Subject: 400 A tap-off unit for our busbar trunking

Hello,

We make busbar trunking for factories and need a plug-in tap-off unit: an enclosed box that hangs on an outlet and feeds one machine with three phases, neutral and earth. It houses a three-pole moulded case breaker, which we sell separately and fit on site. We expect 2,000 units a year, as a middle-priced product.

It must carry 400 A continuously at 400 V in 35 °C air, take a 6.8 kV impulse and survive a 36 kA fault behind the breaker. Mounted, with our rotary handle fitted, it must reach IP55.

The trunking runs level. Two rails, 3 mm thick and 240 mm over their outer edges, carry the box, with 50 mm free behind their front faces. Between them four bars, 6 mm thick at 45 mm pitch, end 7 mm behind those faces. Two 6 mm earth tabs, 90 mm apart, end flush with the faces, 52.5 mm to the right of the bars' middle. A locating hole takes a 14 mm pin 29 mm to the right.

The breaker is 255 x 140 mm, with M10 pads at 45 mm pitch. Its operator stands 145 mm high and turns a 10 mm square shaft by 90 degrees.

One fitter hoists the box and plugs it on. Rotary handle apart, it may be 850 mm wide, 500 high and 400 deep over everything. Without breaker we want 20 kg. Pulling it off must take under 300 N. Nobody may be able to plug or unplug it while it is switched on, even by forcing the handle with 15 N m. Earth must connect first and part last, also when the box hangs crooked. With the door open, which needs at least 90 degrees, parts that stay live must be out of a finger's reach.

Single cores up to 240 mm² (lugs 42 mm wide) and an earth core leave at the right, through standard FL21 openings.

We are a sheet-metal shop. Plastic tools must be simple two-part moulds, and assembly is by hand.

Regards

# The design

**What the box has to withstand**

- Hanging: 29.5 kg with breaker, so 290 N on the rails. I size the lifting eyes for 500 N a pair.
- Plugging: friction of twelve sprung contacts, and of the hooks on their rail.
- Abuse: 15 N m on the handle while the box is not home.
- Fault: about 30 kA peak let through by the breaker (estimate). At 45 mm pitch that is 2e-7 x 30,000² / 0.045 = 4 kN per metre of bar.

**Decisions**

1. **Current runs from left to right.** The plug is at the left, the breaker in the middle and the cable terminals at the right. With the breaker upright, the cores would leave it downward and then have to turn to the right: 255 mm of breaker, 76 mm to the lug studs, a bend of about 160 mm (six core diameters) and 38 mm of lifting eyes make 529 mm, over the 500 allowed. Side by side, the body is 700 x 400 mm and 300 mm deep with its door.

2. **A folded steel box.** Floor, back and roof are one 1.2 mm sheet, closed by two end panels. A moulded box would need a large tool, which 2,000 a year does not justify in a sheet-metal shop. The front edge turns in 18 mm and then forward, which makes a rain gutter round the sealing lip.

3. **Hang first, then draw home.** With clamps alone, the box would swing on its hoist while the fitter finds the outlet. Two saddles therefore hook over the upper rail and let the box slide 25 mm. Four M8 screws, reached only through the open door, each swing a claw behind a rail and draw up to 26 mm. At 5 N m a screw pulls about 5 / (0.2 x 0.008) = 3.1 kN. The claw pivots on its spacer 8 mm from the screw and meets the rail at 14 mm, so it presses with 3.1 x 8/22 = 1.1 kN. An off-centre pilot pin fixes polarity.

4. **Copper carries, steel presses.** Each pole has two silvered copper jaws, 30 x 2.5 mm, with a steel leaf behind each. Copper alone would need 110 N x 54 mm / 31 mm³ = 190 MPa for its contact force, too near yield for a warm contact. With the leaves, the contacts total 8 x 110 + 4 x 100 = 1,280 N. At a greased friction of 0.15 they let go at about 190 N. The hooks slide on the rail under the box's 290 N, which at a friction of about 0.2 adds 58 N, so the box pulls off with about 250 N.

5. **Earth leads by length.** The earth jaws overlap their tabs by 21 mm and the pole jaws their bars by about 9, so earth leads by 12. The outermost pole is 22.5 mm beyond the nearest earth pair: 8 degrees of tip costs 3 mm. Skew in the hooks (25 mm over 360) costs 4 mm. About 5 mm of lead remains.

6. **The breaker's shaft locks the box to the rails.** A lock on the door alone would not stop a loose box from being hung while ON. Instead, a crank on the operator shaft turns two lock shafts through two rods. At ON, a flag on each stands 1 mm behind its rail and overlaps it by 15 mm. The flags fill the hooks' depth from there back, so a box that is ON cannot be hooked on, and one whose plug is not home cannot be switched on. The crank arms stay 45 degrees from dead centre at both ends of the throw.

7. **Bolted bars instead of wires.** Links and load bars are 30 x 6 mm copper: 2.2 A/mm² in full section, 2.7 in the jaws and at the links' 25 mm neck, and 2.9 beside the load bars' M6 holes. The load bars spread from 45 to 55 mm pitch, so that each 42 mm lug fits between barriers. Moulded ribs hold their edges. About 0.36 m of bar and core at 4 kN/m puts 1.4 kN on a rib 4 mm thick and 5 mm high. The bar bears on 56 mm of its length: 6.4 MPa in shear and, with the force at half height, about 24 MPa in bending, which governs. The neutral is unswitched, so its bar is insulated between the joints.

8. **Staggered cable plates.** With two FL21 plates at one height, every core would step 27.5 mm sideways as well as 44 mm in depth. I offset them by one 55 mm lane, so each lane faces its own M40 hole. The plates are aluminium, their welded frame is stainless, and a slit joins the two openings in the steel wall. No magnetic steel then surrounds only part of the circuit.

9. **Door.** Foam 10 mm thick is squeezed by 35%, until two posts stop the door. It pushes back with at most 2,050 x 10 mm² x 25 kPa = 0.5 kN, which two captive screws and two concealed hinges hold. A slotted stay stops the door at 105 degrees. A 10 mm² lead bonds it. A clear shield covers plug, links and supply pads.

**Making**

- Shell, ends, door, brackets and saddles: laser and brake, with holes clear of bends. The body is welded and then powder coated, with earth points masked.
- Claws, cranks and hinge leaves: laser, with threads and pin bores drilled. Stay and rods: laser without drilling, with 0.3 mm of play in their eyes.
- Gland plates: blanked and pierced in one stroke.
- Jaws and their springs: progressive dies, at 16,000 of each a year.
- Links and bars: laser or saw, with the stud holes drilled, then tinned, and links and neutral bar epoxy coated between their joints; bends have a radius of more than one thickness.
- Plug housing, terminal block and bushes: three two-plate moulds, with draft on the deep walls and no undercuts.
- Door and gland gaskets, shield and cover: steel-rule dies; the shield is then bent hot.
- Bought: breaker, eye bolts, captive screws, clinch and weld studs, seals, lugs, blanking plugs, a printed label and standard fasteners.

**Assembly**

1. Press in the M5 studs, weld the body, coat it.
2. Fit liner, handle and eyes, then saddles, clamps and lock shafts.
3. Fit plug housing, earth bar with its jaws, and breaker plate with terminal block.
4. Load the four poles from the top down. Fit the neutral bar, bell cranks and lock rod, turn the flags to ON and set the transit screw in the upper crank.
5. Slide in the breaker from 31 mm to the right, under the links; on site this is done through the open door. Fit load bars, cover, shield with its label, and drive crank. Move the transit screw to the lower crank and fit the drive rod.
6. Hang the door; with it open, fit the lower pin, stay and earth lead. Fit the gland plates and test insulation and earth.

**Check against the brief**

- Size: met. 750 of 850 mm over handle and flange studs, 438 of 500 over the eyes, 358 of 400 from clamp screws to door screws.
- Fit to trunking and breaker: met in the drawn sizes. Pole jaws at 45 mm pitch, earth jaws 90 mm apart and 52.5 mm to the right, a 14 mm pin at 29 mm; a bay for 255 x 140 mm with M10 pads at 45 mm.
- Space behind the rails: met, 43 of 50 mm.
- Mass: missed, 23.5 kg without breaker. Sheet of 1.0 mm, the least the clinch studs accept, would save about 2 kg and still miss. To ask the buyer: will 23.5 kg do, as a hoist lifts the box, or is an aluminium body, in 2 mm some 5 kg lighter (11.4 kg of sheet becomes 6.5), worth its higher price?
- 400 A at 35 °C: to be tested. 85 W through 1.1 m² at about 5.5 W/m²K warms the air inside by some 14 K, to 49 °C. Many breakers are rated at 40 °C, so the breaker's derating table must first show that it carries 400 A at 49 °C.
- Impulse: to be tested. The links come within 7.4 mm of each other at their bends; the usual tables ask for 5.5 at 6 kV and 8 at 8 kV.
- 36 kA fault: to be tested.
- IP55: to be tested. It holds only on the trunking and with the handle fitted.
- Pull-off under 300 N: to be tested, about 250 N expected.
- Earth first and last: met, 12 mm square and about 5 mm crooked.
- No plugging or unplugging at ON: met by the flags. Forcing with 15 N m: to be tested.
- Door: met, 105 degrees where at least 90 are needed.
- Live parts out of reach: to be tested with the finger probe.
- Cables: every core has its own hole. Shaped beforehand, a core keeps a radius near 190 mm; merely sprung in, about 115 mm (estimates), so the instructions must ask for shaping. Lugs are wider than the gland bores and are crimped after threading.
- Two-part moulds: met.
- Price: not costed.

One hazard stays open. Fitting the breaker on site means taking off the shield, cover and three load bars, because the poles are set on a gauge and must stay untouched. On live trunking that would bare the links, so the breaker must be fitted, and later changed, with the box off the rails. The buyer has yet to say whether his fitters can always work that way. Without a breaker nothing would hold the flags, and an empty box could be hung. It therefore leaves the works with a transit screw, M6 x 30, in the upper crank's hole for the drive rod. The screw strikes the lock bracket 30 degrees short of ON, and the lock rod strikes the upper shaft 15 degrees past it; over that range the flags still overlap the rails by 11 mm or more. Once the breaker is in, the drive rod needs that hole, and the screw moves to the lower crank's spare one, where the model shows it. Nothing stops a fitter from moving it sooner, so the instructions must tie it to that step. For later changes a label on the shield says to take the box off the rails first, and the screw goes back to the upper crank while the breaker is out.

design.py (build123d, millimetres) builds the pieces and their assembly, and ends with product, the parts list, where each made piece names the folder of its shop programs. Its other words: bodies: what moves as one, the first standing still; joins: how the copies of a body hold; joints: a tree, each at 0 in the pose drawn; after: joints that move first; holds_by: the pair that keeps a setting, or hand, or load; stops: copies that meet at the end of a range; loops: pins that close a linkage; couples: gears, screws, belts and cables; springs: their two ends; order: each copy with the way it comes from, and how far; show: about six seconds of the product at work; stands: false if it is held, hung or bolted down; mounted: what a wall, door or bench holds; along: threaded on before the wire is fixed; carries: the load of its use; yearly: how many are made in a year; spec: the ratings, loads, sizes and flows of such a product; turn: leaves its place by turning; tools: tool points with their payload; harnesses: wires and cables with their ends, holds and runs, cut to length. Part 1 of 2:

FILE: design.py
"""Plug-in tap-off unit for busbar trunking: 400 A, three phases, neutral and earth.

The origin is the middle of the back's lower edge. A depth is measured forward from the back (-y).
"""
from math import atan2, cos, degrees, dist, radians, sin, sqrt, tan

from build123d import *


# Body and door
WIDTH, HEIGHT, DEPTH, FACE = 700, 400, 278, 300
SHEET, BEND = 1.2, 1.5  # thickness and inside radius
PLATE, THICK = 2, 3  # brackets and liner; hinge leaves and straps
SEAM = 0.2
STUD = 5  # flush clinch studs in the back: M5 needs a sheet of 1.0, and the powder coat seals their heads
SEAL_T, EYE_SEAL = 1, 1.5  # sealing washers under what passes through the walls
GUTTER, FOAM, FOAM_W, SQUEEZE = 18, 10, 10, 0.35  # rain gutter round the sealing lip; door gasket of soft foam, 25 kPa
INSIDE, DOOR_IN = WIDTH / 2 - SHEET, FACE - SHEET
LIP = DOOR_IN - FOAM * (1 - SQUEEZE)
DOOR_W, DOOR_H, DOOR_D, BEVEL, BEVEL_ANGLE = 694, 395, 18, 10, 30
KNOB_X, KNOB_Z, KNOB_D, KNOB_PCD, KNOB_SCREW = -117, 241, 50, 72, 4.2  # seat of the breaker's rotary handle
DOOR_SCREWS = [(-309.5, z) for z in (33, HEIGHT - 33)]
EYES = [(x, -100) for x in (-300, 300)]
GRIP_D, GRIP_SPAN, GRIP_OUT, GRIP_BEND, GRIP_Y, GRIP_Z, GRIP_TAP = 10, 100, 32, 15, -104, 230, 10
GRIP_SCREWS = [(GRIP_Y, GRIP_Z + s * GRIP_SPAN / 2) for s in (-1, 1)]
*RIVETS, BOND = [(y, z) for y in (-250, -14) for z in (128, 352)]
PIN_X, PIN_Y, PIN_D, PIN_L, PIN_PLAY, KNUCKLE, LIFT = 341, -286.5, 5, 8, 0.3, 4.2, 1
BODY_LEAVES, DOOR_LEAVES = (GUTTER - THICK, HEIGHT - GUTTER), (GUTTER - 2 * THICK - LIFT, HEIGHT - GUTTER + THICK + LIFT)
DOOR_OPEN, UNDO = 105, 13 * 360
KEEPER_H, POST_D, POST_L, POST_TAP, GUSSET = 5, 14, 25, 10, 75  # what the door screws run in
STAY_Z, STAY_EYE, STAY_LEG, STRAP_W, SHOULDER, SHOULDER_PLAY = 31, 17, 28, 18, 8, 0.3  # door stay
HINGE = Vector(PIN_X, PIN_Y, STAY_Z)
STAY_BODY, STAY_DOOR = Vector(PIN_X - 300, STAY_EYE + SHEET - DEPTH, STAY_Z), Vector(PIN_X - 200, STAY_EYE - DOOR_IN, STAY_Z)
STAY_SHUT, STAY_OPEN = (STAY_BODY - HINGE - (STAY_DOOR - HINGE).rotate(Axis.Z, angle) for angle in (0, DOOR_OPEN))
LINER_RIM, LINER_WEB = 10, 30

# Earth lead of the door, 10 mm2. On the floor and on the door its lug has a stud of its own, with a P-clip in line behind it
BRAID_X, BRAID_Y, BRAID_Z, BRAID_LOOP = 305, -220, 225, 290  # the loop is its length from clip to clip
LUG_W, LUG_T, LUG_L, LUG_D, LUG_BORE, CRIMP_L, TOOTH_T = 12, 1.5, 23, 7, 4.5, 8, 0.7
CLIP_AT, CLIP_BORE, CLIP_R, CLIP_W, CLIP_TAILS, CLIP_ARM = 45, 6, 4.5, 15, 1.2, 14
BRAID_SEATS = {"box": Plane((BRAID_X, BRAID_Y, SHEET), x_dir=(-1, 0, 0), z_dir=(0, 0, 1)),  # z along the stud, x along the lead
               "door": Plane((BRAID_X, -DOOR_IN, BRAID_Z), x_dir=(0, 0, -1), z_dir=(0, 1, 0))}
BRAID_BOW = [[195, -240, 40], [240, -280, 105]]  # where the slack stands in the shut box, clear of stay, lips and cable lanes

# Bay of a three-pole 400 A moulded case breaker, M10 pads; bars 30 x 6
PITCH, BAR_W, BAR_T, BAR_BEND, BAR_HOLE, NECK = 45, 30, 6, 7.5, 11, 25
CASE_L, CASE_W, CASE_D, OPERATOR_D, PAD_H, PAD_SPAN, CASE_GRIP = 255, 140, 96, 145, 25, 227, 63
SEAT, SEAT_X, SEAT_Z, FOOT, STANDOFF_D = 50, (-232, 138), (134, 308), 22, 7.1
PAD = SEAT + PAD_H
POLES = [KNOB_Z + k * PITCH for k in (-2, -1, 0, 1)]  # N, L1, L2, L3
SUPPLY_X, LOAD_X, JOGGLE, JOGGLE_AT = KNOB_X - PAD_SPAN / 2, KNOB_X + PAD_SPAN / 2, 12, 35
CASE_SCREWS = [(a * 100, b * PITCH / 2) for a in (-1, 1) for b in (-1, 1)]
SEAT_STUDS = [(x, z) for x in (SEAT_X[0] + 27, SEAT_X[1] + 13) for z in (186, 284)]

# Outgoing terminals: studs M10 for lugs of 240 mm2, 42 wide, each in its own lane of a moulded block
LANE, BLOCK, BLOCK_X, FLOOR, BARRIER, RIB, BAR_PLAY = 55, (90, 250), 88, 3.5, 4, (4, 5), 0.6
LANES = [KNOB_Z + k * LANE for k in (-2, -1, 0, 1)]
BLOCK_Z, BLOCK_H, LUG_X, BAR_SCREW_X = sum(LANES) / 4, CASE_D + 0.5, LOAD_X + 90, LOAD_X + 60
BLOCK_SCREWS = [(BLOCK_X + a * 28, b * LANE) for a in (-1, 1) for b in (-1, 1)]
BAR_SCREWS, COVER_SCREWS = [(BAR_SCREW_X, z - BLOCK_Z) for z in LANES], [(BLOCK_X, s * 114) for s in (-1, 1)]
COVER_X, INSERT_D, INSERT_L = (-24, 150), 7, 10

# Cable entries: two FL21 flanges, staggered so that each lane faces a gland hole M40; the hole M32 is for earth
FLANGES, FLANGE, OPENING, FLANGE_T, FRAME_RIM, SLIT = [(-52, LANES[1]), (-140, LANES[2])], (86, 218), (66, 168), 3, 4, 60
FLANGE_BOLTS = [(a * 62 / 2, b * 193 / 2) for a in (-1, 1) for b in (-1, 1)]
GLANDS, GLAND_PLAY, FLANGE_FOAM = {40: [(0, -LANE), (0, LANE)], 32: [(0, 0)]}, 0.3, 6
SLEEVE_D, SLEEVE_L = 12, 4  # spacers that stop the plates at their gaskets' squeeze
TIE_AT, TIE_W, TIE_H, TIE_FOOT, TIE_ARM, TIE_SLOT = (170, 115), 13, 16, 2.5, 20, (8.5, 3)  # tie point on the back for the outgoing earth core

# Plug for the trunking's four bars, 6 thick at 45 pitch, which end 17 behind the box
LINK_RISE, WALL, DRAFT = 26, 2.5, 1
PLUG_X, PLUG_Z = -298, sum(POLES) / 4 - LINK_RISE
WAYS = [z - LINK_RISE - PLUG_Z for z in POLES]
BASE_T, COLLAR, NOSE, SLOT_END, SLOT_W, POCKET_W, TOWER = 3, 54, 36, 13, 8, 35, (33, 30)
KEY_X, KEY_D, KEY_L, BOSS_X, BOSS_Z, BOSS_D = 29, 14, 46, -24, LINK_RISE - (BAR_W - NECK) / 2, 13
BOSSES, BOSS_HOLE = [(BOSS_X, z + BOSS_Z) for z in WAYS], 15
PLUG_BASE, PLUG_STUDS = (-36, 39, 228), [(x, z) for x in (-12, 24) for z in (-104, 104)]
OUTLET_X, OUTLET, OUTLET_W, OUTLET_T = 23, (94, 184), 12, 15
JAW_T, JAW_BOLT, JAW_LAP, LEAF_T, LEAF_W, LEAF_BEND = 2.5, 40, 12, 1.2, 26, 5
JAW_HUMP, JAW_NIP, JAW_SLOPE, FLARE, FLARE_L = -6, (27, 2.3), 6, 35, 7  # 5 open as formed; the springs close them to 3.5
SHIELD_X, SHIELD_FEET, SHIELD_Z, SHIELD_T, SHIELD_BEND, SHIELD_GAP = (-341, -199, -128), -262, (74, 316), 2, 3, 9
SHIELD_AT = SEAT + BLOCK_H + SHIELD_T
LABEL, LABEL_T, LABEL_AT = (90, 60), 0.2, (-252, 200)  # warning on the shield's front
SHIELD_STUDS = [(x, z) for x in (-250, -224) for z in (SHIELD_Z[0] - 14, SHIELD_Z[1] + 14)]

# Earth: an upper and a lower pair of jaws beside the plug, for two tabs 6 thick that end flush with the trunking's rails
EARTH_X, EARTH_Z, EARTH_W, EARTH_SPAN, EARTH_FOOT, EARTH_NIP = PLUG_X + 52.5, 98, 25, 44, 34, (1.7, 34)
EARTHS = [(EARTH_X, PLUG_Z + s * PITCH) for s in (-1, 1)]
EARTH_BOLTS = [(x, z + s * EARTH_SPAN / 2) for x, z in EARTHS for s in (-1, 1)]
EARTH_STUD, CASE_STUDS = (-90, EARTH_Z), [(EARTH_X, 2 * PLUG_Z - EARTH_Z), (EARTH_X, EARTH_Z), (-115, EARTH_Z)]

# Saddles and clamps for the trunking's rails: 240 over both, 3 thick, 25 high, 10 behind the box
RAIL_SPAN, RAIL_T, RAIL_GAP, HOOK, HOOK_LIP, GUIDE, SADDLE_W, SADDLE_T, SADDLE_BEND = 240, 3, 10, 50, (12, 8), 30, 58, 2.5, 3
SADDLES, SADDLE_STUDS = (-180, 180), [(x, z) for x in (-14, 14) for z in (-100, 100)]
CLAW_TOE, CLAW_HEEL, CLAW_SIDE, CLAW_T, CLAW_PLAY, SPACER, COIL_D, COIL_WIRE = 25, 16, 12, 8, 0.2, (16, 10), 20, 1.2
CLAW_Y = HOOK - HOOK_LIP[0] + 0.5  # run out, a claw passes behind the rail wherever that lies in the hook
CLAMP_Z = RAIL_SPAN / 2 + CLAW_SIDE + 2
CLAMPS = [(x, PLUG_Z + s * CLAMP_Z) for x in SADDLES for s in (1, -1)]
DRAW = CLAW_Y - SADDLE_T - SPACER[1]
TIGHTEN = DRAW / 1.25 * 360

# Interlock: the breaker's operator turns a flag behind each rail, above and below the plug
SHAFT_D, SQUARE, CROSS_PIN, LOCK_OUT, FLAG_R, FLAG_T, FLAG_PLAY = 12, 10, 4, 20, 35, 5, 1
LOCK_TOP, LOCK_LOW = (PLUG_Z + s * (RAIL_SPAN / 2 + LOCK_OUT) for s in (1, -1))
LOCKS = [(LOCK_LOW - WIDTH / 2, LOCK_TOP), (HEIGHT - LOCK_TOP - WIDTH / 2, LOCK_LOW)]  # one bracket so fits both corners
BUSH_D, BUSH_L, BUSH_RIM, BUSH_RIM_T, END_PLAY, BRACKET_SIDE, BRACKET_LOW = 16, 1.8, 22, 2, 0.7, 17, 14
CRANK_R, CRANK_T, CRANK_HUB, CRANK_BORE, CRANK_OFF, BELL, THROW = 30, 8, 24, 12.1, 108, 120, 90
EAR, THRUST_T, BELL_TURN = SEAT + OPERATOR_D + 6, 2.5, CRANK_OFF + BELL / 2 - 90
CRANK_AT = EAR + 4  # the tips of the shoulder screws clear the ear by 3
THRUST = (SHEET + PLATE + BUSH_RIM_T, EAR - PLATE - BUSH_RIM_T - END_PLAY - THRUST_T)  # depths of the thrust washers
SHAFT_PINS, SHAFT_END = (THRUST[0] + THRUST_T + CROSS_PIN / 2, THRUST[1] - CROSS_PIN / 2, CRANK_AT + CRANK_T / 2), CRANK_AT + CRANK_T + 4
RODS = [((KNOB_X, KNOB_Z), LOCKS[0], CRANK_OFF), (*LOCKS, CRANK_OFF + BELL)]  # the two shafts, and the angle of their arms at OFF

# Standard fasteners: across flats, head height, nut height; flange; washers: bore, outside, thickness
HEX = {5: (8, 3.5, 4.7), 6: (10, 4, 5.2), 8: (13, 5.3, 6.8), 10: (16, 6.4, 8.4)}
FLANGED = {5: 11.8, 8: 17.9}
WASHER = {5: (5.3, 10, 1), 6: (6.4, 12, 1.6), 12: (13, 24, THRUST_T)}
CONE6, CONE8, CONE10, THIN_NUT = 1.5, 2, 2.5, 4  # conical washers, pressed flat; thin nut M8
CORNERS = [(a, b) for a in (-1, 1) for b in (-1, 1)]
UP, DOWN = (Align.CENTER, Align.CENTER, Align.MIN), (Align.CENTER, Align.CENTER, Align.MAX)


def toward(point, length, angle):
    return point[0] + length * cos(radians(angle)), point[1] + length * sin(radians(angle))


def moved(places, x, y):
    return [(x + a, y + b) for a, b in places]


def bent(plane, points, t, r):
    """Section of a sheet that lies left of the line through points, with bends of inside radius r."""
    p = [Vector(point) for point in points]
    radii = [r + t * ((b - a).cross(c - b).Z > 0) for a, b, c in zip(p, p[1:], p[2:])]
    with BuildSketch(plane) as section:
        with BuildLine():
            FilletPolyline(points, radius=radii)
            offset(amount=t, side=Side.LEFT)
        make_face()
    return section.sketch


def holes(plane, d, places, reach=12):
    with BuildSketch(plane) as circles:
        with Locations(places):
            Circle(d / 2)
    extrude(circles.sketch, reach, both=True, mode=Mode.SUBTRACT)


def windows(plane, size, radius, places, reach=12):
    with BuildSketch(plane) as openings:
        with Locations(places):
            RectangleRounded(*size, radius)
    extrude(openings.sketch, reach, both=True, mode=Mode.SUBTRACT)


def mitre(outline):
    """Cuts the four front corners; the outline is measured inward from a corner."""
    with BuildSketch(Plane.XZ.offset(DEPTH - SHEET - BEND)) as corners:
        for a, b in CORNERS:
            Polygon([(a * (WIDTH / 2 - u), HEIGHT / 2 + b * (HEIGHT / 2 - v)) for u, v in outline], align=None)
    extrude(corners.sketch, FACE - DEPTH, mode=Mode.SUBTRACT)


def make_shell():
    """Bottom, back and top in one fold, with gutter and lip."""
    edge, root = SHEET + BEND, GUTTER - BEND
    with BuildPart() as shell:
        half = [(-LIP, GUTTER), (-DEPTH, GUTTER), (-DEPTH, 0), (0, 0)]
        extrude(bent(Plane.YZ, half + [(y, HEIGHT - z) for y, z in half[::-1]], SHEET, BEND), (WIDTH - SHEET) / 2, both=True)
        mitre([(0, 0), (edge, 0), (edge, edge), (root, root), (GUTTER, root), (GUTTER, 2 * GUTTER), (0, 2 * GUTTER)])
        holes(Plane.XY.offset(HEIGHT), 8.5, EYES)
        windows(Plane.XZ, (TOWER[0] + 2 * WALL + 2, 3 * PITCH + TOWER[1] + 2 * WALL + 2), 3, [(PLUG_X, PLUG_Z)])
        windows(Plane.XZ, (KEY_X + KEY_D + 2, KEY_D + 2), 6, [(PLUG_X + KEY_X / 2, PLUG_Z)])
        windows(Plane.XZ, (EARTH_W + 2, 2 * EARTH_FOOT + 2), 2, EARTHS)
        holes(Plane.XZ, SHAFT_D + 1, LOCKS)
        holes(Plane.XZ, 8.5, CLAMPS)
        holes(Plane.XZ, STUD, moved(PLUG_STUDS, PLUG_X, PLUG_Z) + SEAT_STUDS + SHIELD_STUDS + CASE_STUDS)
        holes(Plane.XZ, STUD, [place for x in SADDLES for place in moved(SADDLE_STUDS, x, PLUG_Z)])
    return shell.part


def end_panel():
    """The right end without holes. It stands half a sheet proud of the shell, for the corner weld."""
    edge, root, x = SHEET + BEND, GUTTER - BEND, WIDTH / 2
    with BuildPart() as end:
        line = [(x - GUTTER, -LIP), (x - GUTTER, -DEPTH), (x, -DEPTH), (x, -SHEET)]
        extrude(bent(Plane.XY.offset(HEIGHT / 2), line, SHEET, BEND), HEIGHT / 2 - SHEET, both=True)
        fillet(end.edges().filter_by(Axis.X).group_by(Axis.Y)[-1], BEND)
        mitre([(0, 0), (0, edge + SEAM), (edge, edge + SEAM), (root, root + SEAM), (root, GUTTER + SHEET), (2 * GUTTER, GUTTER + SHEET), (2 * GUTTER, 0)])
    return end.part


def make_left_end():
    with BuildPart() as end:
        add(end_panel().mirror(Plane.YZ))
        wall = Plane.YZ.offset(-INSIDE)
        holes(wall, 4.1, RIVETS)
        holes(wall, 4.5, [BOND])
        holes(wall, 5.5, GRIP_SCREWS)
    return end.part


def make_right_end():
    """A slit joins the two openings, so that one steel edge runs round all the cores."""
    with BuildPart() as end:
        add(end_panel())
        wall, (aft, fore) = Plane.YZ.offset(INSIDE), FLANGES
        windows(wall, OPENING, 8, FLANGES)
        windows(wall, (aft[0] - fore[0], SLIT), 8, [((aft[0] + fore[0]) / 2, BLOCK_Z)])
    return end.part


def make_door():
    x, z, back = DOOR_W / 2, DOOR_H / 2, DOOR_D - FACE
    knee = BEVEL * tan(radians(BEVEL_ANGLE)) - FACE
    flat = x - BEVEL - (SHEET + BEND) * tan(radians(BEVEL_ANGLE / 2))
    middle, fold = Plane.XY.offset(HEIGHT / 2), SHEET + BEND - FACE
    with BuildPart() as door:
        side = [(-x, back), (-x, knee), (BEVEL - x, -FACE)]
        extrude(bent(middle, side + [(-a, b) for a, b in side[::-1]], SHEET, BEND), z - SHEET - SEAM, both=True)
        with Locations([(0, -FACE, HEIGHT / 2 + s * z) for s in (-1, 1)]):
            Box(2 * flat, DOOR_D, 2 * (2 * SHEET + BEND), mode=Mode.SUBTRACT)  # corner reliefs
        rim = [(back, HEIGHT / 2 + z), (-FACE, HEIGHT / 2 + z), (-FACE, HEIGHT / 2 - z), (back, HEIGHT / 2 - z)]
        extrude(bent(Plane.YZ, rim, SHEET, BEND), flat - SHEET, both=True)
        ear = [(x - SHEET / 2, back), (x - SHEET / 2, knee + SEAM), (x - 0.6 * BEVEL, fold)]
        with BuildSketch(middle.offset(z - SHEET), middle.offset(-z)):
            Polygon(ear + [(-a, b) for a, b in ear[::-1]], align=None)
        extrude(amount=SHEET)
        front = Plane.XZ.offset(FACE)
        holes(front, KNOB_D, [(KNOB_X, KNOB_Z)])
        holes(front, KNOB_SCREW, [toward((KNOB_X, KNOB_Z), KNOB_PCD / 2, a) for a in (135, 315)])
        holes(front, 6.6, DOOR_SCREWS)
    return door.part


def frame(middle, width, t, radius=4):
    """A flat frame about the rectangle middle."""
    with BuildPart() as gasket:
        with BuildSketch():
            RectangleRounded(middle[0] + width, middle[1] + width, radius)
            RectangleRounded(middle[0] - width, middle[1] - width, radius, mode=Mode.SUBTRACT)
        extrude(amount=t)
    return gasket.part


def make_door_gasket():
    return frame((WIDTH - 2 * GUTTER - SHEET, HEIGHT - 2 * GUTTER - SHEET), FOAM_W, FOAM)


def make_liner():
    """Backs the carrying handle. Its x runs along the depth, its y along the height."""
    (fore, bottom), (aft, top) = RIVETS[0], BOND
    with BuildPart() as liner:
        with BuildSketch():
            with Locations(((fore + aft) / 2, (top + bottom) / 2)):
                RectangleRounded(aft - fore + 2 * LINER_RIM, top - bottom + 2 * LINER_RIM, 6)
        extrude(amount=PLATE)
        for a, b in ((fore, GRIP_Y), (GRIP_Y, aft)):
            windows(Plane.XY, (b - a - 2 * LINER_WEB, top - bottom - 2 * LINER_WEB), 14, [((a + b) / 2, (top + bottom) / 2)])
        holes(Plane.XY, 4.1, RIVETS)
        holes(Plane.XY, 4.5, [BOND])
        holes(Plane.XY, 5.5, GRIP_SCREWS)
    return liner.part


def make_gusset():
    """Lies behind both gutters of a left corner and carries a door post."""
    u, v = -INSIDE + 3 - DOOR_SCREWS[0][0], SHEET + 3 - DOOR_SCREWS[0][1]
    with BuildPart() as gusset:
        with BuildSketch() as outline:
            Polygon(moved([(0, 0), (GUSSET, 0), (GUSSET, 12), (12, GUSSET), (0, GUSSET)], u, v), align=None)
            fillet(outline.vertices(), 3)
        extrude(amount=PLATE)
        holes(Plane.XY, POST_D + 0.2, [(0, 0)])
    return gusset.part


def make_door_post():
    """Stops the door at the gasket's squeeze. Its foot is tapped M6; the bore above takes the thread of the undone screw."""
    with BuildPart() as post:
        with BuildSketch(Plane.XZ):
            Polygon((6 / 2, 0), (POST_D / 2, 0), (POST_D / 2, POST_L), (9 / 2, POST_L), (9 / 2, POST_TAP + 0.9), (6 / 2, POST_TAP), align=None)
        revolve(axis=Axis.Z)
    return post.part


def make_handle():
    reach, half = GRIP_OUT - SEAL_T - GRIP_D / 2, GRIP_SPAN / 2
    with BuildPart() as handle:
        with BuildLine(Plane.XZ):
            FilletPolyline((0, -half), (-reach, -half), (-reach, half), (0, half), radius=GRIP_BEND)
        with BuildSketch(Plane.YZ):
            with Locations((0, -half)):
                Circle(GRIP_D / 2)
        sweep()
        holes(Plane.YZ, 5, [(0, -half), (0, half)], GRIP_TAP)
        holes(Plane.YZ, 4.2, [(0, -half), (0, half)], GRIP_TAP + 3)
    return handle.part


def make_eye_plate():
    with BuildPart() as plate:
        with BuildSketch():
            RectangleRounded(80, 80, 6)
            Circle(8.5 / 2, mode=Mode.SUBTRACT)
        extrude(amount=PLATE)
    return plate.part


def make_body_leaf():
    """Lies on the top or bottom lip, which the door so loads in its plane. The door's rim swings in behind its neck."""
    lip, back, face = WIDTH / 2 - GUTTER - PIN_X, -DEPTH - 2 - PIN_Y, -5.5
    with BuildPart() as leaf:
        with BuildSketch():
            Circle(KNUCKLE)
            Polygon((0, -KNUCKLE), (0, 2), (lip + 0.5, 2), (lip - 1.5, back), (lip - 36, back), (lip - 36, face), (lip, face), align=None)
        extrude(amount=THICK)
        holes(Plane.XY, PIN_D, [(0, 0)])
    return leaf.part


def make_door_leaf():
    """Fills the corner between the door's rim and its bevel."""
    rim, slope = DOOR_W / 2 - SHEET - PIN_X, radians(BEVEL_ANGLE)
    bevel = [(x, (x + PIN_X - DOOR_W / 2 + BEVEL) * tan(slope) + SHEET / cos(slope) - FACE - PIN_Y) for x in (-KNUCKLE, rim)]
    with BuildPart() as leaf:
        with BuildSketch() as outline:
            Polygon(*bevel, (rim, KNUCKLE), (-KNUCKLE, KNUCKLE), align=None)
            fillet(outline.vertices(), 2)
        extrude(amount=THICK)
        holes(Plane.XY, PIN_D + PIN_PLAY, [(0, 0)])
    return leaf.part


def strap(length, width, bore):
    """A flat link along x, with an eye at each end."""
    with BuildPart() as piece:
        with BuildSketch():
            with Locations((length / 2, 0)):
                SlotCenterToCenter(length, width)
        extrude(amount=THICK)
        holes(Plane.XY, bore, [(0, 0), (length, 0)])
    return piece.part


def make_door_stay():
    """Turns on the door and slides on the body; the end of its slot stops the open door."""
    near, far = STAY_SHUT.length - 4, STAY_OPEN.length - SHOULDER_PLAY / 2
    with BuildPart() as stay:
        add(strap(far, STRAP_W, SHOULDER + SHOULDER_PLAY))
        with BuildSketch():
            with Locations(((near + far) / 2, 0)):
                SlotCenterToCenter(far - near, SHOULDER + SHOULDER_PLAY)
        extrude(amount=THICK, mode=Mode.SUBTRACT)
    return stay.part


def make_stay_bracket():
    with BuildPart() as bracket:
        extrude(bent(Plane.YZ, [(-STAY_EYE, STAY_LEG), (-STAY_EYE, 0), (STAY_LEG - STAY_EYE, 0)], PLATE, PLATE), 60 / 2, both=True)
        fillet(bracket.edges().filter_by(Axis.Z).group_by(Axis.Y)[-1], 6)
        holes(Plane.XY, 6.2, [(0, 0)])
    return bracket.part


def make_flange_frame():
    """Carries the gland plates' studs and gaskets. It is stainless, so it bridges the slit without carrying flux."""
    with BuildPart() as plate:
        with BuildSketch():
            with Locations(FLANGES):
                RectangleRounded(*(size + 2 * FRAME_RIM for size in FLANGE), 8)
        extrude(amount=PLATE)
        windows(Plane.XY, OPENING, 8, FLANGES)
    return plate.part


def flange(t, hole):
    with BuildPart() as plate:
        with BuildSketch():
            RectangleRounded(*FLANGE, 8)
        extrude(amount=t)
        holes(Plane.XY, hole, FLANGE_BOLTS)
    return plate.part


def make_gland_plate():
    """FL21 plate, of aluminium so that single cores don't heat it."""
    with BuildPart() as plate:
        add(flange(FLANGE_T, 9))
        for d, places in GLANDS.items():
            holes(Plane.XY, d + GLAND_PLAY, places)
    return plate.part


def make_gland_gasket():
    with BuildPart() as gasket:
        add(flange(FLANGE_FOAM, SLEEVE_D))
        windows(Plane.XY, OPENING, 8, [(0, 0)])
    return gasket.part


def make_saddle():
    """An upright channel: hooks above, guides below, and between them the edges that stop on the rails.

    Each end turns up as a wall that guides a claw and stops its swing both ways.
    """
    x, rail, (lip_w, lip_h) = SADDLE_W / 2, RAIL_SPAN / 2, HOOK_LIP
    end, fold, wall = CLAMP_Z + CLAW_HEEL + CLAW_PLAY + SADDLE_T, SADDLE_T + SADDLE_BEND, CLAW_Y + CLAW_T
    with BuildPart() as saddle:
        extrude(bent(Plane.XY, [(-x, HOOK), (-x, 0), (x, 0), (x, HOOK)], SADDLE_T, SADDLE_BEND), end - fold, both=True)
        with BuildSketch(Plane.YZ):
            Polygon((RAIL_GAP, rail), (HOOK - lip_w, rail), (HOOK - lip_w, rail - lip_h), (HOOK, rail - lip_h), (HOOK, -end),
                    (GUIDE, -end), (GUIDE, -rail - 5), (GUIDE - 6, -rail - 1), (RAIL_GAP, -rail - 1), align=None)
        extrude(amount=x, both=True, mode=Mode.SUBTRACT)
        fillet(saddle.edges().filter_by(Axis.X).group_by(Axis.Y)[-1], 2)
        extrude(bent(Plane.YZ, [(wall, end), (0, end), (0, -end), (wall, -end)], SADDLE_T, SADDLE_BEND), x - fold - 1, both=True)
        windows(Plane.XZ, (28, 160), 8, [(0, 0)])
        holes(Plane.XZ, STUD + 0.5, SADDLE_STUDS)
        holes(Plane.XZ, 8.5, [(0, s * CLAMP_Z) for s in (1, -1)])
    return saddle.part


def make_claw():
    """Tapped M8. Its toe draws the box home by the rail, and at 5 N m presses with 1000 N.

    Its heel bears on the spacer, so that it doesn't bend the saddle; tightened harder, it lands flat on that spacer.
    """
    with BuildPart() as claw:
        with BuildSketch() as outline:
            with Locations((-CLAW_HEEL, -CLAW_SIDE)):
                Rectangle(CLAW_HEEL + 2 * CLAW_TOE, CLAW_SIDE + CLAW_HEEL, align=Align.MIN)
            fillet(outline.vertices().group_by(Axis.X)[0].sort_by(Axis.Y)[-1], CLAW_HEEL)
            Circle(CLAW_TOE, mode=Mode.INTERSECT)
            Circle(8 / 2, mode=Mode.SUBTRACT)
        extrude(amount=CLAW_T)
    return claw.part


def ring(bore, outside, t):
    with BuildPart() as piece:
        with BuildSketch():
            Circle(outside / 2)
            Circle(bore / 2, mode=Mode.SUBTRACT)
        extrude(amount=t)
    return piece.part


def make_clamp_spring():
    return ring(COIL_D - 2 * COIL_WIRE, COIL_D, CLAW_Y - SADDLE_T)


def plug_hollows():
    """What opens to the inside (the poles' rooms, the pin's bore) and to the trunking (the bars' slots, the bosses' bores)."""
    wall, ways = Plane.XZ.offset(SHEET + BASE_T), [(0, z) for z in WAYS]
    with BuildPart() as rooms:
        with BuildSketch(Plane.XZ.offset(COLLAR)):
            with Locations(ways):
                RectangleRounded(POCKET_W, PITCH - WALL, 1.5)
        extrude(amount=SHEET + BASE_T - COLLAR, taper=DRAFT)
        with BuildSketch(wall):
            with Locations(ways):
                RectangleRounded(*TOWER, 1.5)
        extrude(amount=WALL - NOSE - SHEET - BASE_T, taper=DRAFT)
        with BuildSketch(wall):
            with Locations((KEY_X, 0)):
                Circle(KEY_D / 2 - WALL)
        extrude(amount=4 - KEY_L - SHEET - BASE_T, taper=DRAFT)
    with BuildPart() as slots:
        side = [(SLOT_END, SLOT_W / 2), (NOSE - 2, SLOT_W / 2 + 0.5), (NOSE, SLOT_W / 2 + 2)]
        with BuildSketch(Plane.YZ):
            with Locations(ways):
                Polygon(side + [(y, -z) for y, z in side[::-1]], align=None)
        extrude(amount=TOWER[0] / 2 + WALL + 1, both=True)
        with BuildSketch(Plane.XZ.offset(SHEET)):
            with Locations(BOSSES):
                Circle(BOSS_D / 2 - WALL)
        extrude(amount=PAD - BOSS_HOLE - 2 * WALL, taper=DRAFT)
    return rooms.part, slots.part


def make_plug_housing():
    left, right, length = PLUG_BASE
    back, base = Plane.XZ.offset(SHEET), SHEET + BASE_T
    with BuildPart() as housing:
        with BuildSketch(back):
            with Locations(((left + right) / 2, 0)):
                RectangleRounded(right - left, length, 6)
        extrude(amount=BASE_T, taper=2)
        with BuildSketch(Plane.XZ.offset(base)):  # collar round the bolted joints
            RectangleRounded(POCKET_W + 2 * WALL + 1, 4 * PITCH + WALL + 1, 4)
        extrude(amount=COLLAR - base, taper=DRAFT)
        with BuildSketch(Plane.XZ.offset(base)):  # bosses for the links' screws
            with Locations(BOSSES):
                Circle(BOSS_D / 2)
        extrude(amount=PAD - base, taper=DRAFT)
        with BuildSketch(back):  # a tower for each pair of jaws
            with Locations([(0, z) for z in WAYS]):
                RectangleRounded(TOWER[0] + 2 * WALL, TOWER[1] + 2 * WALL, 4)
        extrude(amount=-NOSE - SHEET, taper=DRAFT)
        with BuildSketch(back):  # the pilot enters first and fixes polarity
            with Locations((KEY_X, 0)):
                Circle(KEY_D / 2)
        extrude(amount=-KEY_L - SHEET, taper=DRAFT)
        chamfer(housing.faces().sort_by(Axis.Y)[-1].edges(), 3)
        fillet([edge for plane in (back, back.offset(BASE_T)) for face in housing.faces().filter_by(plane)
                if abs(plane.to_local_coords(face.center()).Z) < 0.01 for wire in face.inner_wires() for edge in wire.edges()], 0.8)
        for hollow in plug_hollows():
            add(hollow, mode=Mode.SUBTRACT)
        with BuildSketch(Plane.XZ.offset(PAD)):
            with Locations(BOSSES):
                Circle(4 / 2)
        extrude(amount=-BOSS_HOLE, taper=DRAFT / 2, mode=Mode.SUBTRACT)
        holes(back, STUD + 0.5, PLUG_STUDS)
    return housing.part


def make_jaw():
    """Silvered. All jaws are given contact grease, so that the plug draws with 200 N."""
    hump = JAW_HUMP, JAW_NIP[1] + (JAW_NIP[0] - JAW_HUMP) * tan(radians(JAW_SLOPE))
    line = [(-JAW_BOLT - JAW_LAP, BAR_T / 2), (JAW_LAP + 3 - JAW_BOLT, BAR_T / 2), hump, JAW_NIP, toward(JAW_NIP, FLARE_L, FLARE)]
    with BuildPart() as jaw:
        extrude(bent(Plane.YZ, line, JAW_T, JAW_T), BAR_W / 2, both=True)
        holes(Plane.XY, 8.5, [(0, -JAW_BOLT)])
    return jaw.part


def make_jaw_spring():
    """Bolted over the jaw's tail. Its pad presses on the jaw's back with 80 N; on a bar the contact has 110 N."""
    tail, tip = BAR_T / 2 + JAW_T, toward(toward(JAW_NIP, JAW_T, 90 - JAW_SLOPE), -3, -JAW_SLOPE)
    line = [(-JAW_BOLT - JAW_LAP, tail), (JAW_LAP + 1 - JAW_BOLT, tail), (JAW_HUMP + 2, tail + 5), toward(tip, -6, -JAW_SLOPE), tip]
    with BuildPart() as spring:
        extrude(bent(Plane.YZ, line, LEAF_T, LEAF_BEND), LEAF_W / 2, both=True)
        holes(Plane.XY, 8.5, [(0, -JAW_BOLT)])
    return spring.part


def make_link():
    """A tang between the jaws, bent up into a bar that lies on the breaker's pad. It is lower under the next link's bend."""
    foot, pad, half = LINK_RISE - BAR_W / 2, SUPPLY_X - PLUG_X, BAR_W / 2
    with BuildPart() as link:
        line = [(-PAD - BAR_T, foot), (-PAD - BAR_T, -BAR_T / 2), (JAW_LAP - JAW_BOLT, -BAR_T / 2)]
        extrude(bent(Plane.YZ, line, BAR_T, BAR_BEND), half, both=True)
        with BuildSketch(Plane.XZ.offset(PAD)) as bar:
            Polygon((BOSS_X - 8, foot), (pad + half, foot), (pad + half, foot + BAR_W), (half + 10, foot + BAR_W), (half + 5, foot + NECK), (BOSS_X - 8, foot + NECK), align=None)
            fillet(bar.vertices().group_by(Axis.X)[0] + bar.vertices().group_by(Axis.X)[-1], 3)
        extrude(amount=BAR_T)
        holes(Plane.XY, 8.5, [(0, -JAW_BOLT)])
        holes(Plane.XZ.offset(PAD), 5.5, [(BOSS_X, BOSS_Z)])
        holes(Plane.XZ.offset(PAD), BAR_HOLE, [(pad, LINK_RISE)])
    return link.part


def lug_holes(y):
    holes(Plane.XY, 6.6, [(BAR_SCREW_X, y)])
    holes(Plane.XY, 10, [(LUG_X, y)])


def make_terminal():
    """From the breaker's middle pad to its stud."""
    with BuildPart() as bar:
        with Locations(((LOAD_X + LUG_X) / 2, 0)):
            Box(LUG_X - LOAD_X + BAR_W, BAR_W, BAR_T, align=UP)
        holes(Plane.XY, BAR_HOLE, [(LOAD_X, 0)])
        lug_holes(0)
    return bar.part


def spread(start, step):
    """Outline of a bar that steps aside, 1 in 3, to its lane."""
    mouth = BLOCK_X - BLOCK[0] / 2
    middle = [(start - BAR_W / 2, 0), (mouth - 3 * abs(step), 0), (mouth, step), (LUG_X + BAR_W / 2, step)]
    return [(x, y - BAR_W / 2) for x, y in middle] + [(x, y + BAR_W / 2) for x, y in middle[::-1]]


def make_spreader():
    """From an outer pad to its stud; the lower one is turned over."""
    with BuildPart() as bar:
        with BuildSketch():
            Polygon(spread(LOAD_X, LANE - PITCH), align=None)
        extrude(amount=BAR_T)
        holes(Plane.XY, BAR_HOLE, [(LOAD_X, 0)])
        lug_holes(LANE - PITCH)
    return bar.part


def make_neutral_bar():
    """Joggled over the neutral link. It is not switched, so it is insulated between its joints."""
    step, run, aside = SUPPLY_X + JOGGLE_AT, BAR_T / tan(radians(JOGGLE)), LANES[0] - POLES[0]
    with BuildPart() as bar:
        line = [(SUPPLY_X - BAR_W / 2, BAR_T), (step, BAR_T), (step + run, 0), (LUG_X + BAR_W / 2, 0)]
        extrude(bent(Plane.XZ, line, BAR_T, BAR_BEND), LANE, both=True)
        with BuildSketch():
            Polygon(spread(SUPPLY_X, aside), align=None)
        extrude(amount=2 * BAR_T, mode=Mode.INTERSECT)
        holes(Plane.XY, BAR_HOLE, [(SUPPLY_X, 0)])
        lug_holes(aside)
    return bar.part


def block_hollow():
    """The room under the block's floor, round its bosses and up its two posts."""
    under = Plane.XY.offset(PAD_H - FLOOR)
    with BuildPart() as hollow:
        with BuildSketch():
            with Locations((BLOCK_X, 0)):
                RectangleRounded(*(size - 2 * WALL for size in BLOCK), 3)
        extrude(amount=PAD_H - FLOOR, taper=DRAFT)
        with BuildSketch(under):
            with Locations(COVER_SCREWS):
                Circle(5)
        extrude(amount=BLOCK_H - PAD_H - INSERT_L, taper=DRAFT)
        for places, d, length in ((BAR_SCREWS, 2 * INSERT_D, INSERT_L), (BLOCK_SCREWS, 10, PAD_H - FLOOR)):
            with BuildSketch(under):
                with Locations(places):
                    Circle(d / 2)
            extrude(amount=-length, taper=DRAFT, mode=Mode.SUBTRACT)
        with BuildSketch():
            with Locations(BLOCK_SCREWS):
                Circle(4 / 2)
        extrude(amount=PAD_H - WALL, taper=DRAFT / 2)
    return hollow.part


def make_terminal_block():
    """Ribs hold each bar along both edges against the force of a short circuit; barriers stand between the lugs and carry the cover."""
    top, length = Plane.XY.offset(PAD_H), BLOCK[0] - 4
    with BuildPart() as block:
        with BuildSketch():
            with Locations((BLOCK_X, 0)):
                RectangleRounded(*BLOCK, 3 + WALL)
        extrude(amount=PAD_H, taper=DRAFT)
        with BuildSketch(top):
            with Locations([(BLOCK_X, k * LANE) for k in range(-2, 3)]):
                RectangleRounded(length, BARRIER, 1.5)
        extrude(amount=BLOCK_H - PAD_H, taper=DRAFT)
        fillet([edge for wire in block.faces().filter_by(Plane.XY).sort_by(Axis.Z)[1].inner_wires() for edge in wire.edges()], 1)
        with BuildSketch(top):
            with Locations(COVER_SCREWS):
                Circle(8)
        extrude(amount=BLOCK_H - PAD_H, taper=DRAFT)
        with BuildSketch(top):
            with Locations([(BLOCK_X, y + s * (BAR_W + BAR_PLAY + RIB[0]) / 2) for x, y in BAR_SCREWS for s in (-1, 1)]):
                RectangleRounded(length, RIB[0], 1.5)
        extrude(amount=RIB[1], taper=DRAFT)
        add(block_hollow(), mode=Mode.SUBTRACT)
        for places, height in ((BAR_SCREWS, PAD_H), (COVER_SCREWS, BLOCK_H)):
            with Locations([(x, y, height) for x, y in places]):
                Cylinder(INSERT_D / 2, INSERT_L + 1, align=DOWN, mode=Mode.SUBTRACT)
    return block.part


def make_terminal_cover():
    with BuildPart() as cover:
        with BuildSketch():
            with Locations((sum(COVER_X) / 2, 0)):
                RectangleRounded(COVER_X[1] - COVER_X[0], BLOCK[1], 6)
        extrude(amount=SHIELD_T)
        holes(Plane.XY, 6.6, COVER_SCREWS)
    return cover.part


def make_earth_jaw():
    """Two grip a tab with 100 N each. They wipe 21, the phase jaws 10, so they touch first and part last however the box tilts."""
    with BuildPart() as jaw:
        line = [toward(EARTH_NIP, FLARE_L, 90 - FLARE), EARTH_NIP, (7, 0), (EARTH_FOOT, 0)]
        extrude(bent(Plane.XY, line, PLATE, 2 * PLATE), EARTH_W / 2, both=True)
        holes(Plane.XZ, 8.5, [(EARTH_SPAN / 2, 0)])
    return jaw.part


def make_earth_bar():
    """Lies on bare metal of the back. The earth jaws are bolted straight on to it, through two windows."""
    with BuildPart() as bar:
        with BuildSketch() as outline:
            with Locations((EARTH_X - EARTH_W / 2, EARTH_Z - EARTH_W / 2)):
                Rectangle(EARTH_W, CASE_STUDS[0][1] - EARTH_Z + EARTH_W, align=Align.MIN)
                Rectangle(EARTH_STUD[0] - EARTH_X + EARTH_W, EARTH_W, align=Align.MIN)
            fillet(outline.vertices(), 3)
        extrude(amount=BAR_T)
        holes(Plane.XY, 9, EARTH_BOLTS)
        holes(Plane.XY, STUD + 1, CASE_STUDS)
        holes(Plane.XY, 10, [EARTH_STUD])
    return bar.part


def make_breaker_plate():
    """Its left foot turns inward, clear of the earth bar; two holes let a socket through to it."""
    (left, right), (low, high) = SEAT_X, SEAT_Z
    foot, fold, face = -SHEET - PLATE, 2 * PLATE, Plane.XZ.offset(SEAT)
    with BuildPart() as plate:
        line = [(left + 40, -SHEET), (left, -SHEET), (left, -SEAT), (right, -SEAT), (right, foot), (right + FOOT, foot)]
        extrude(bent(Plane.XY.offset((low + high) / 2), line, PLATE, PLATE), (high - low) / 2 - fold - 1, both=True)
        rims = [(14 - SEAT, high), (-SEAT, high), (-SEAT, low), (14 - SEAT, low)]
        extrude(bent(Plane.YZ.offset((left + right) / 2), rims, PLATE, PLATE), (right - left) / 2 - fold, both=True)
        holes(Plane.XZ, STUD + 1, SEAT_STUDS)
        holes(face, 20, SEAT_STUDS[:2])
        holes(face, STANDOFF_D, moved(CASE_SCREWS, KNOB_X, KNOB_Z))
        holes(face, 5.5, moved(BLOCK_SCREWS, 0, BLOCK_Z))
    return plate.part


def make_shield():
    """Shuts in what stays live: plug, links and the breaker's supply pads. Under the breaker it runs on to a flap over the neutral bar."""
    (left, right, end), (low, high) = SHIELD_X, SHIELD_Z
    front, foot, fold, under = -SHIELD_AT, -SHEET - SHIELD_T, SHIELD_T + SHIELD_BEND, KNOB_Z - CASE_W / 2 - 2
    with BuildPart() as shield:
        line = [(foot, high + FOOT + 2), (foot, high), (front, high), (front, low), (foot, low), (foot, low - FOOT - 2)]
        extrude(bent(Plane.YZ.offset(left), line, SHIELD_T, SHIELD_BEND), end - fold - left, dir=(1, 0, 0))
        with Locations((left, -SHIELD_GAP, 0), (right, -SHIELD_GAP, 0)):  # feet stay only between these
            Box(SHIELD_FEET - left, SHIELD_GAP, HEIGHT, align=Align.MIN, mode=Mode.SUBTRACT)
        with Locations((right, front, under)):
            Box(end - right, SHIELD_AT, HEIGHT, align=Align.MIN, mode=Mode.SUBTRACT)
        flap = [(right, front), (end, front), (end, -SHIELD_GAP)]
        extrude(bent(Plane.XY.offset(under), flap, SHIELD_T, SHIELD_BEND), under - low - fold - 2, dir=(0, 0, -1))
        windows(Plane.YZ.offset(end), (2 * (PAD + BAR_T + 2), 100), 3, [(0, SEAT_Z[0] - 2 + 50)])
        holes(Plane.XZ, STUD + 1, SHIELD_STUDS)
    return shield.part


def make_lock_bracket():
    """Welded into a corner: its rear ear to the back, its web to one wall and its front ear to both. It takes the shaft's thrust both ways."""
    top, wall, side, low = HEIGHT - SHEET - LOCK_TOP, SHEET - LOCK_LOW, BRACKET_SIDE, BRACKET_LOW
    with BuildPart() as bracket:
        line = [(wall, -EAR), (side, -EAR), (side, -SHEET), (-BUSH_D, -SHEET)]
        extrude(bent(Plane.XY.offset(-low), line, PLATE, PLATE), top + low, dir=(0, 0, 1))
        with BuildSketch(Plane.XZ):  # clear of the liner and the door stay
            Polygon((wall, -low), (-BUSH_D / 2, -low), (wall, top - 30), align=None)
        extrude(amount=EAR, mode=Mode.SUBTRACT)
        windows(Plane.YZ, (24, 2 * (top - 2 * BUSH_D)), 2, [(0, top)], side)  # clear of the shell's fold
        windows(Plane.YZ, (100, 10), 2, [(EYES[0][1], top)], side)  # clear of the eye plate
        holes(Plane.XZ, BUSH_D + 0.3, [(0, 0)], FACE)
    return bracket.part


def make_bush():
    with BuildPart() as bush:
        Cylinder(BUSH_RIM / 2, BUSH_RIM_T, align=UP)
        Cylinder(BUSH_D / 2, BUSH_L, align=DOWN)
        Hole((SHAFT_D + 0.3) / 2)
    return bush.part


def make_lock_shaft():
    with BuildPart() as shaft:
        with BuildSketch(Plane.XZ.offset(-HOOK)):
            Circle(SHAFT_D / 2)
        extrude(amount=HOOK + SHAFT_END)
        holes(Plane.XY.rotated((0, -BELL_TURN, 0)), CROSS_PIN, [(0, -depth) for depth in SHAFT_PINS])
    return shaft.part


def make_lock_flag():
    """At ON it stands close behind the rail and fills the whole depth of the hooks.

    So the box can be neither pulled off nor hooked on, and can be switched on only when the plug is home.
    """
    near = RAIL_GAP + RAIL_T + FLAG_PLAY
    with BuildPart() as flag:
        with BuildSketch() as outline:
            with Locations((SHAFT_D / 2, near)):
                Rectangle(FLAG_R - SHAFT_D / 2, HOOK - near, align=Align.MIN)
            fillet(outline.vertices().group_by(Axis.X)[-1], 2)
        extrude(amount=FLAG_T / 2, both=True)
    return flag.part


def crank(*arms):
    with BuildPart() as piece:
        with BuildSketch():
            Circle(CRANK_HUB / 2)
            for angle in arms:
                with Locations(toward((0, 0), CRANK_R / 2, angle)):
                    SlotCenterToCenter(CRANK_R, STRAP_W, rotation=angle)
        extrude(amount=CRANK_T)
        holes(Plane.XY, 6, [toward((0, 0), CRANK_R, angle) for angle in arms])
    return piece.part


def make_crank():
    """A bell crank, pinned to a lock shaft. The lower one uses one of its arms; the other keeps the transit screw."""
    with BuildPart() as bell:
        add(crank(90 - BELL / 2, 90 + BELL / 2))
        holes(Plane.XY, CRANK_BORE, [(0, 0)])
        holes(Plane.XZ, CROSS_PIN, [(0, CRANK_T / 2)], CRANK_HUB)
    return bell.part


def make_drive_crank():
    """Slips over the handle's extension shaft, 10 square, and is held by a set screw."""
    with BuildPart() as drive:
        add(crank(0))
        Box(SQUARE + 0.2, SQUARE + 0.2, CRANK_T, align=UP, mode=Mode.SUBTRACT)
        holes(Plane.YZ.offset(-CRANK_HUB / 2), 4, [(0, CRANK_T / 2)], CRANK_HUB / 2)
    return drive.part


def make_drive_rod():
    return strap(dist(*RODS[0][:2]), STRAP_W, SHOULDER + SHOULDER_PLAY)


def make_lock_rod():
    return strap(dist(*RODS[1][:2]), STRAP_W, SHOULDER + SHOULDER_PLAY)

# Bought parts. The rubber lips of bonded seals and plugs, serrations and the grooves of pins are left out
def make_breaker():
    """With its rotary operator."""
    pads = [(s * PAD_SPAN / 2, k * PITCH) for s in (-1, 1) for k in (-1, 0, 1)]
    with BuildPart() as breaker:
        Box(CASE_L, CASE_W, CASE_D, align=UP)
        Box(160, CASE_W, 110, align=UP)
        Box(136, 130, OPERATOR_D, align=UP)
        windows(Plane.XY.offset(CASE_D), (BAR_W + 3, BAR_W + 3), 1, pads, CASE_D - PAD_H)
        holes(Plane.XY.offset(PAD_H), 10, pads, 20)
        holes(Plane.XY, 5.5, CASE_SCREWS, CASE_D)
        holes(Plane.XY.offset(CASE_D), 9.5, CASE_SCREWS, CASE_D - CASE_GRIP)
        holes(Plane.XY.offset(OPERATOR_D), 2 * SQUARE + 0.1, [(0, 0)], 20)
    return breaker.part


def make_spindle():
    """The operator's hub, with the square extension shaft in its socket."""
    # The shaft runs on to the handle and is cut to length with it; here it ends past the crank
    with BuildPart() as spindle:
        Cylinder(SQUARE, 20, align=DOWN)
        Box(SQUARE, SQUARE, 30, align=UP)
    return spindle.part


def hexagon(flats, height, bore=0):
    with BuildPart() as piece:
        with BuildSketch():
            RegularPolygon(flats / 2, 6, major_radius=False)
        extrude(amount=height)
        with BuildSketch(Plane.XZ) as turned:
            Rectangle(flats / sqrt(3) + 0.01, height, align=Align.MIN)
            chamfer(turned.vertices().group_by(Axis.X)[-1], min(flats / 14, height / 4))
        revolve(axis=Axis.Z, mode=Mode.INTERSECT)
        if bore:
            Hole(bore / 2)
    return piece.part


def nut(d):
    return hexagon(HEX[d][0], HEX[d][2], d)


def washer(d):
    return ring(*WASHER[d])


def bolt(d, length):
    with BuildPart() as piece:
        add(hexagon(*HEX[d][:2]))
        Cylinder(d / 2, length, align=DOWN)
        chamfer(piece.edges().sort_by(Axis.Z)[0], 0.6)
    return piece.part


def screw(d, length, head_d, head_h, key):
    with BuildPart() as piece:
        Cylinder(head_d / 2, head_h, align=UP)
        chamfer(piece.edges().sort_by(Axis.Z)[-1], head_h / 10)
        Cylinder(d / 2, length, align=DOWN)
        with BuildSketch(Plane.XY.offset(head_h)):
            RegularPolygon(key / 2, 6, major_radius=False)
        extrude(amount=-head_h / 2, mode=Mode.SUBTRACT)
    return piece.part


def stud(d, length):
    with BuildPart() as piece:
        Cylinder(d / 2, length, align=UP)
        chamfer(piece.edges().sort_by(Axis.Z)[-1], 0.6)
    return piece.part


def flanged(d, length=0):
    """A hexagon flange screw or, without a length, the nut."""
    with BuildPart() as piece:
        add(hexagon(HEX[d][0], d + 0.4 if length else d))
        Cylinder(FLANGED[d] / 2, d / 5, align=UP)
        if length:
            Cylinder(d / 2, length, align=DOWN)
        else:
            Hole(d / 2)
    return piece.part


def make_hinge_pin():
    with BuildPart() as pin:
        Cylinder(PIN_D / 2, PIN_L, align=UP)
        chamfer(pin.edges().filter_by(GeomType.CIRCLE), 0.5)
    return pin.part


def make_headed_pin():
    """Driven in from above, so that it hangs by its head."""
    with BuildPart() as pin:
        with BuildSketch(Plane.XZ):
            with BuildLine():
                TangentArc((0, 3), (4.4, 0), tangent=(1, 0))
                Polyline((4.4, 0), (PIN_D / 2, 0), (PIN_D / 2, -9), (PIN_D / 2 - 0.3, -10), (0, -10), (0, 3))
            make_face()
        revolve(axis=Axis.Z)
    return pin.part


def make_set_screw(d=4, length=8):
    with BuildPart() as piece:
        Cylinder(d / 2, length, align=DOWN)
        chamfer(piece.edges().sort_by(Axis.Z)[0], 0.75)
        with BuildSketch():
            RegularPolygon(d / 4, 6, major_radius=False)
        extrude(amount=-2.5, mode=Mode.SUBTRACT)
    return piece.part


def make_warning_label():
    """Says that the box must be off the rails before the breaker is fitted or changed."""
    with BuildPart() as label:
        with BuildSketch():
            RectangleRounded(*LABEL, 3)
        extrude(amount=LABEL_T)
    return label.part


def make_insert():
    with BuildPart() as insert:
        Cylinder(INSERT_D / 2, INSERT_L, align=DOWN)
        Hole(6 / 2)
    return insert.part


def make_outlet_gasket():
    """Laid round the plug and the earth jaws, with glued butt joints."""
    return frame([size + OUTLET_W for size in OUTLET], OUTLET_W, OUTLET_T, 1)


def make_shaft_seal():
    """A V-ring, 5.5 wide when free and 4.5 as fitted; its lip runs on the back."""
    r = SHAFT_D / 2
    with BuildPart() as seal:
        with BuildSketch(Plane.XZ):
            Polygon((r - 0.5, 4.5), (r - 0.5, 1.1), (r + 0.7, 1.1), (r + 2.7, -1), (r + 3, -0.3), (r + 0.8, 2.4), (r + 3, 2.4), (r + 3, 4.5), align=None)
        revolve(axis=Axis.Z)
    return seal.part


def make_rivet():
    grip = SHEET + PLATE
    with BuildPart() as rivet:
        with BuildSketch(Plane.XZ):
            with BuildLine():
                TangentArc((0, 2.4), (3.5, 0), tangent=(1, 0))
                Polyline((3.5, 0), (2, 0), (2, -grip), (3.5, -grip))
                TangentArc((0, -grip - 2.4), (3.5, -grip), tangent=(1, 0))
                Line((0, -grip - 2.4), (0, 2.4))
            make_face()
        revolve(axis=Axis.Z)
    return rivet.part


def make_door_screw():
    """Captive: once its thread has passed the door's weld nut, the neck turns free there."""
    with BuildPart() as piece:
        add(hexagon(*HEX[6][:2]))
        Cylinder(4.5 / 2, 35, align=DOWN)
        with Locations((0, 0, -35)):
            Cylinder(6 / 2, 12, align=UP)
        with Locations((0, 0, HEX[6][1])):
            Box(1.2, 12, 1.6, align=DOWN, mode=Mode.SUBTRACT)
    return piece.part


def make_shoulder_screw():
    with BuildPart() as piece:
        Cylinder(6 / 2, 9, align=DOWN)
        Cylinder(SHOULDER / 2, THICK + 1, align=UP)
        with Locations((0, 0, THICK + 1)):
            Cylinder(13 / 2, 3.1, align=UP)
        with Locations((0, 0, THICK + 2.5)):
            Box(1.6, 14, 2, align=UP, mode=Mode.SUBTRACT)
    return piece.part


def make_eye_bolt():
    with BuildPart() as eye:
        with Locations((0, 0, 18.1)):
            Torus(14, 4, rotation=(0, 90, 0))
        Cylinder(20 / 2, 4.5, align=UP)
        Cylinder(8 / 2, 13, align=DOWN)
    return eye.part


def blanking_plug(d):
    with BuildPart() as plug:
        Cylinder(d / 2 + 3, 4, align=UP)
        Cylinder(d / 2, 11, align=DOWN)
        with Locations((0, 0, 4)):
            Box(3, d - 10, 2.5, align=DOWN, mode=Mode.SUBTRACT)
    return plug.part


def make_braid_lug():
    """A tube pressed flat for a stud M6; its barrel is crimped on the lead."""
    mouth = Plane.YZ.offset(LUG_L)
    with BuildPart() as lug:
        with BuildSketch():
            Circle(LUG_W / 2)
            Rectangle(LUG_W * 2 / 3, LUG_W, align=(Align.MIN, Align.CENTER))
        extrude(amount=LUG_T)
        with BuildSketch(mouth.offset(-CRIMP_L)) as barrel:
            with Locations((0, LUG_D / 2)):
                Circle(LUG_D / 2)
        loft([lug.faces().sort_by(Axis.X)[-1], barrel.sketch.face()])
        extrude(barrel.sketch, CRIMP_L)
        holes(mouth, LUG_BORE, [(0, LUG_D / 2)], CRIMP_L)
        holes(Plane.XY, 6.4, [(0, 0)])
    return lug.part


def make_cable_clip():
    """A steel band with a rubber lining. The nut draws its two tails together, so that it grips the lead, which runs along x."""
    # Band and lining are one solid
    with BuildPart() as clip:
        with BuildSketch():
            Rectangle(CLIP_W, CLIP_ARM, align=(Align.CENTER, Align.MIN))
            with Locations((0, CLIP_ARM)):
                Circle(CLIP_W / 2)
        extrude(amount=CLIP_TAILS)
        with Locations((0, 0, CLIP_R)):
            Cylinder(CLIP_R, CLIP_W, rotation=(0, 90, 0))
        holes(Plane.YZ, CLIP_BORE, [(0, CLIP_R)])
        holes(Plane.XY, 6.4, [(0, CLIP_ARM)])
    return clip.part


def make_tie_mount():
    """Its bridge takes a tie up to 8 wide, and holds the earth core over the stud and off the breaker plate's edge."""
    with BuildPart() as mount:
        with BuildSketch():
            Circle(TIE_W / 2)
            Rectangle(TIE_ARM, TIE_W, align=(Align.MAX, Align.CENTER))
        extrude(amount=TIE_FOOT)
        with Locations((-TIE_ARM, 0)):
            Box(TIE_W, TIE_W, TIE_H, align=UP)
        fillet(mount.edges().filter_by(Axis.Y).group_by(Axis.Z)[-1], 2)
        windows(Plane.XZ, TIE_SLOT, 0.5, [(-TIE_ARM, TIE_H - 1.5 * TIE_SLOT[1])])
        holes(Plane.XY, 6.6, [(0, 0)])
    return mount.part


def front(places, depth, piece, turn=0):
    """Copies at (x, z), with their z toward the door."""
    return [Pos(x, -depth, z) * Rot(90, 0, 0) * Rot(0, 0, turn) * piece for x, z in places]


def rear(places, depth, piece):
    return [Pos(x, -depth, z) * Rot(-90, 0, 0) * piece for x, z in places]


def sideways(places, x, way, piece):
    """Copies at (y, z), with their z to the right (1) or to the left (-1)."""
    return [Pos(x, y, z) * Rot(90, 0, 0) * Rot(0, way * 90, 0) * piece for y, z in places]


WRISTS = [toward(shaft, CRANK_R, angle) for *shafts, angle in RODS for shaft in shafts]

if __name__ == "__main__":
    plug = Pos(PLUG_X, 0, PLUG_Z)
    ways = [plug * Pos(0, 0, z) for z in WAYS]
    halves = [way * Rot(0, turn, 0) for way in ways for turn in (0, 180)]
    stack = BAR_T / 2 + JAW_T + LEAF_T
    plug_studs, saddle_studs = moved(PLUG_STUDS, PLUG_X, PLUG_Z), [p for x in SADDLES for p in moved(SADDLE_STUDS, x, PLUG_Z)]
    flange_studs, glands, earth_glands = ([p for centre in FLANGES for p in moved(places, *centre)] for places in (FLANGE_BOLTS, *GLANDS.values()))
    frame_x, liner_x, roof, sealed = WIDTH / 2 + PLATE, PLATE - INSIDE, HEIGHT - SHEET - PLATE, -WIDTH / 2 - SEAL_T
    flange_x = frame_x + SLEEVE_L
    stay_eyes, gusset, bracket = [Pos(STAY_BODY), Pos(STAY_DOOR)], make_gusset(), make_stay_bracket()
    pads = [(x, z) for x in (SUPPLY_X, LOAD_X) for z in POLES[1:]]
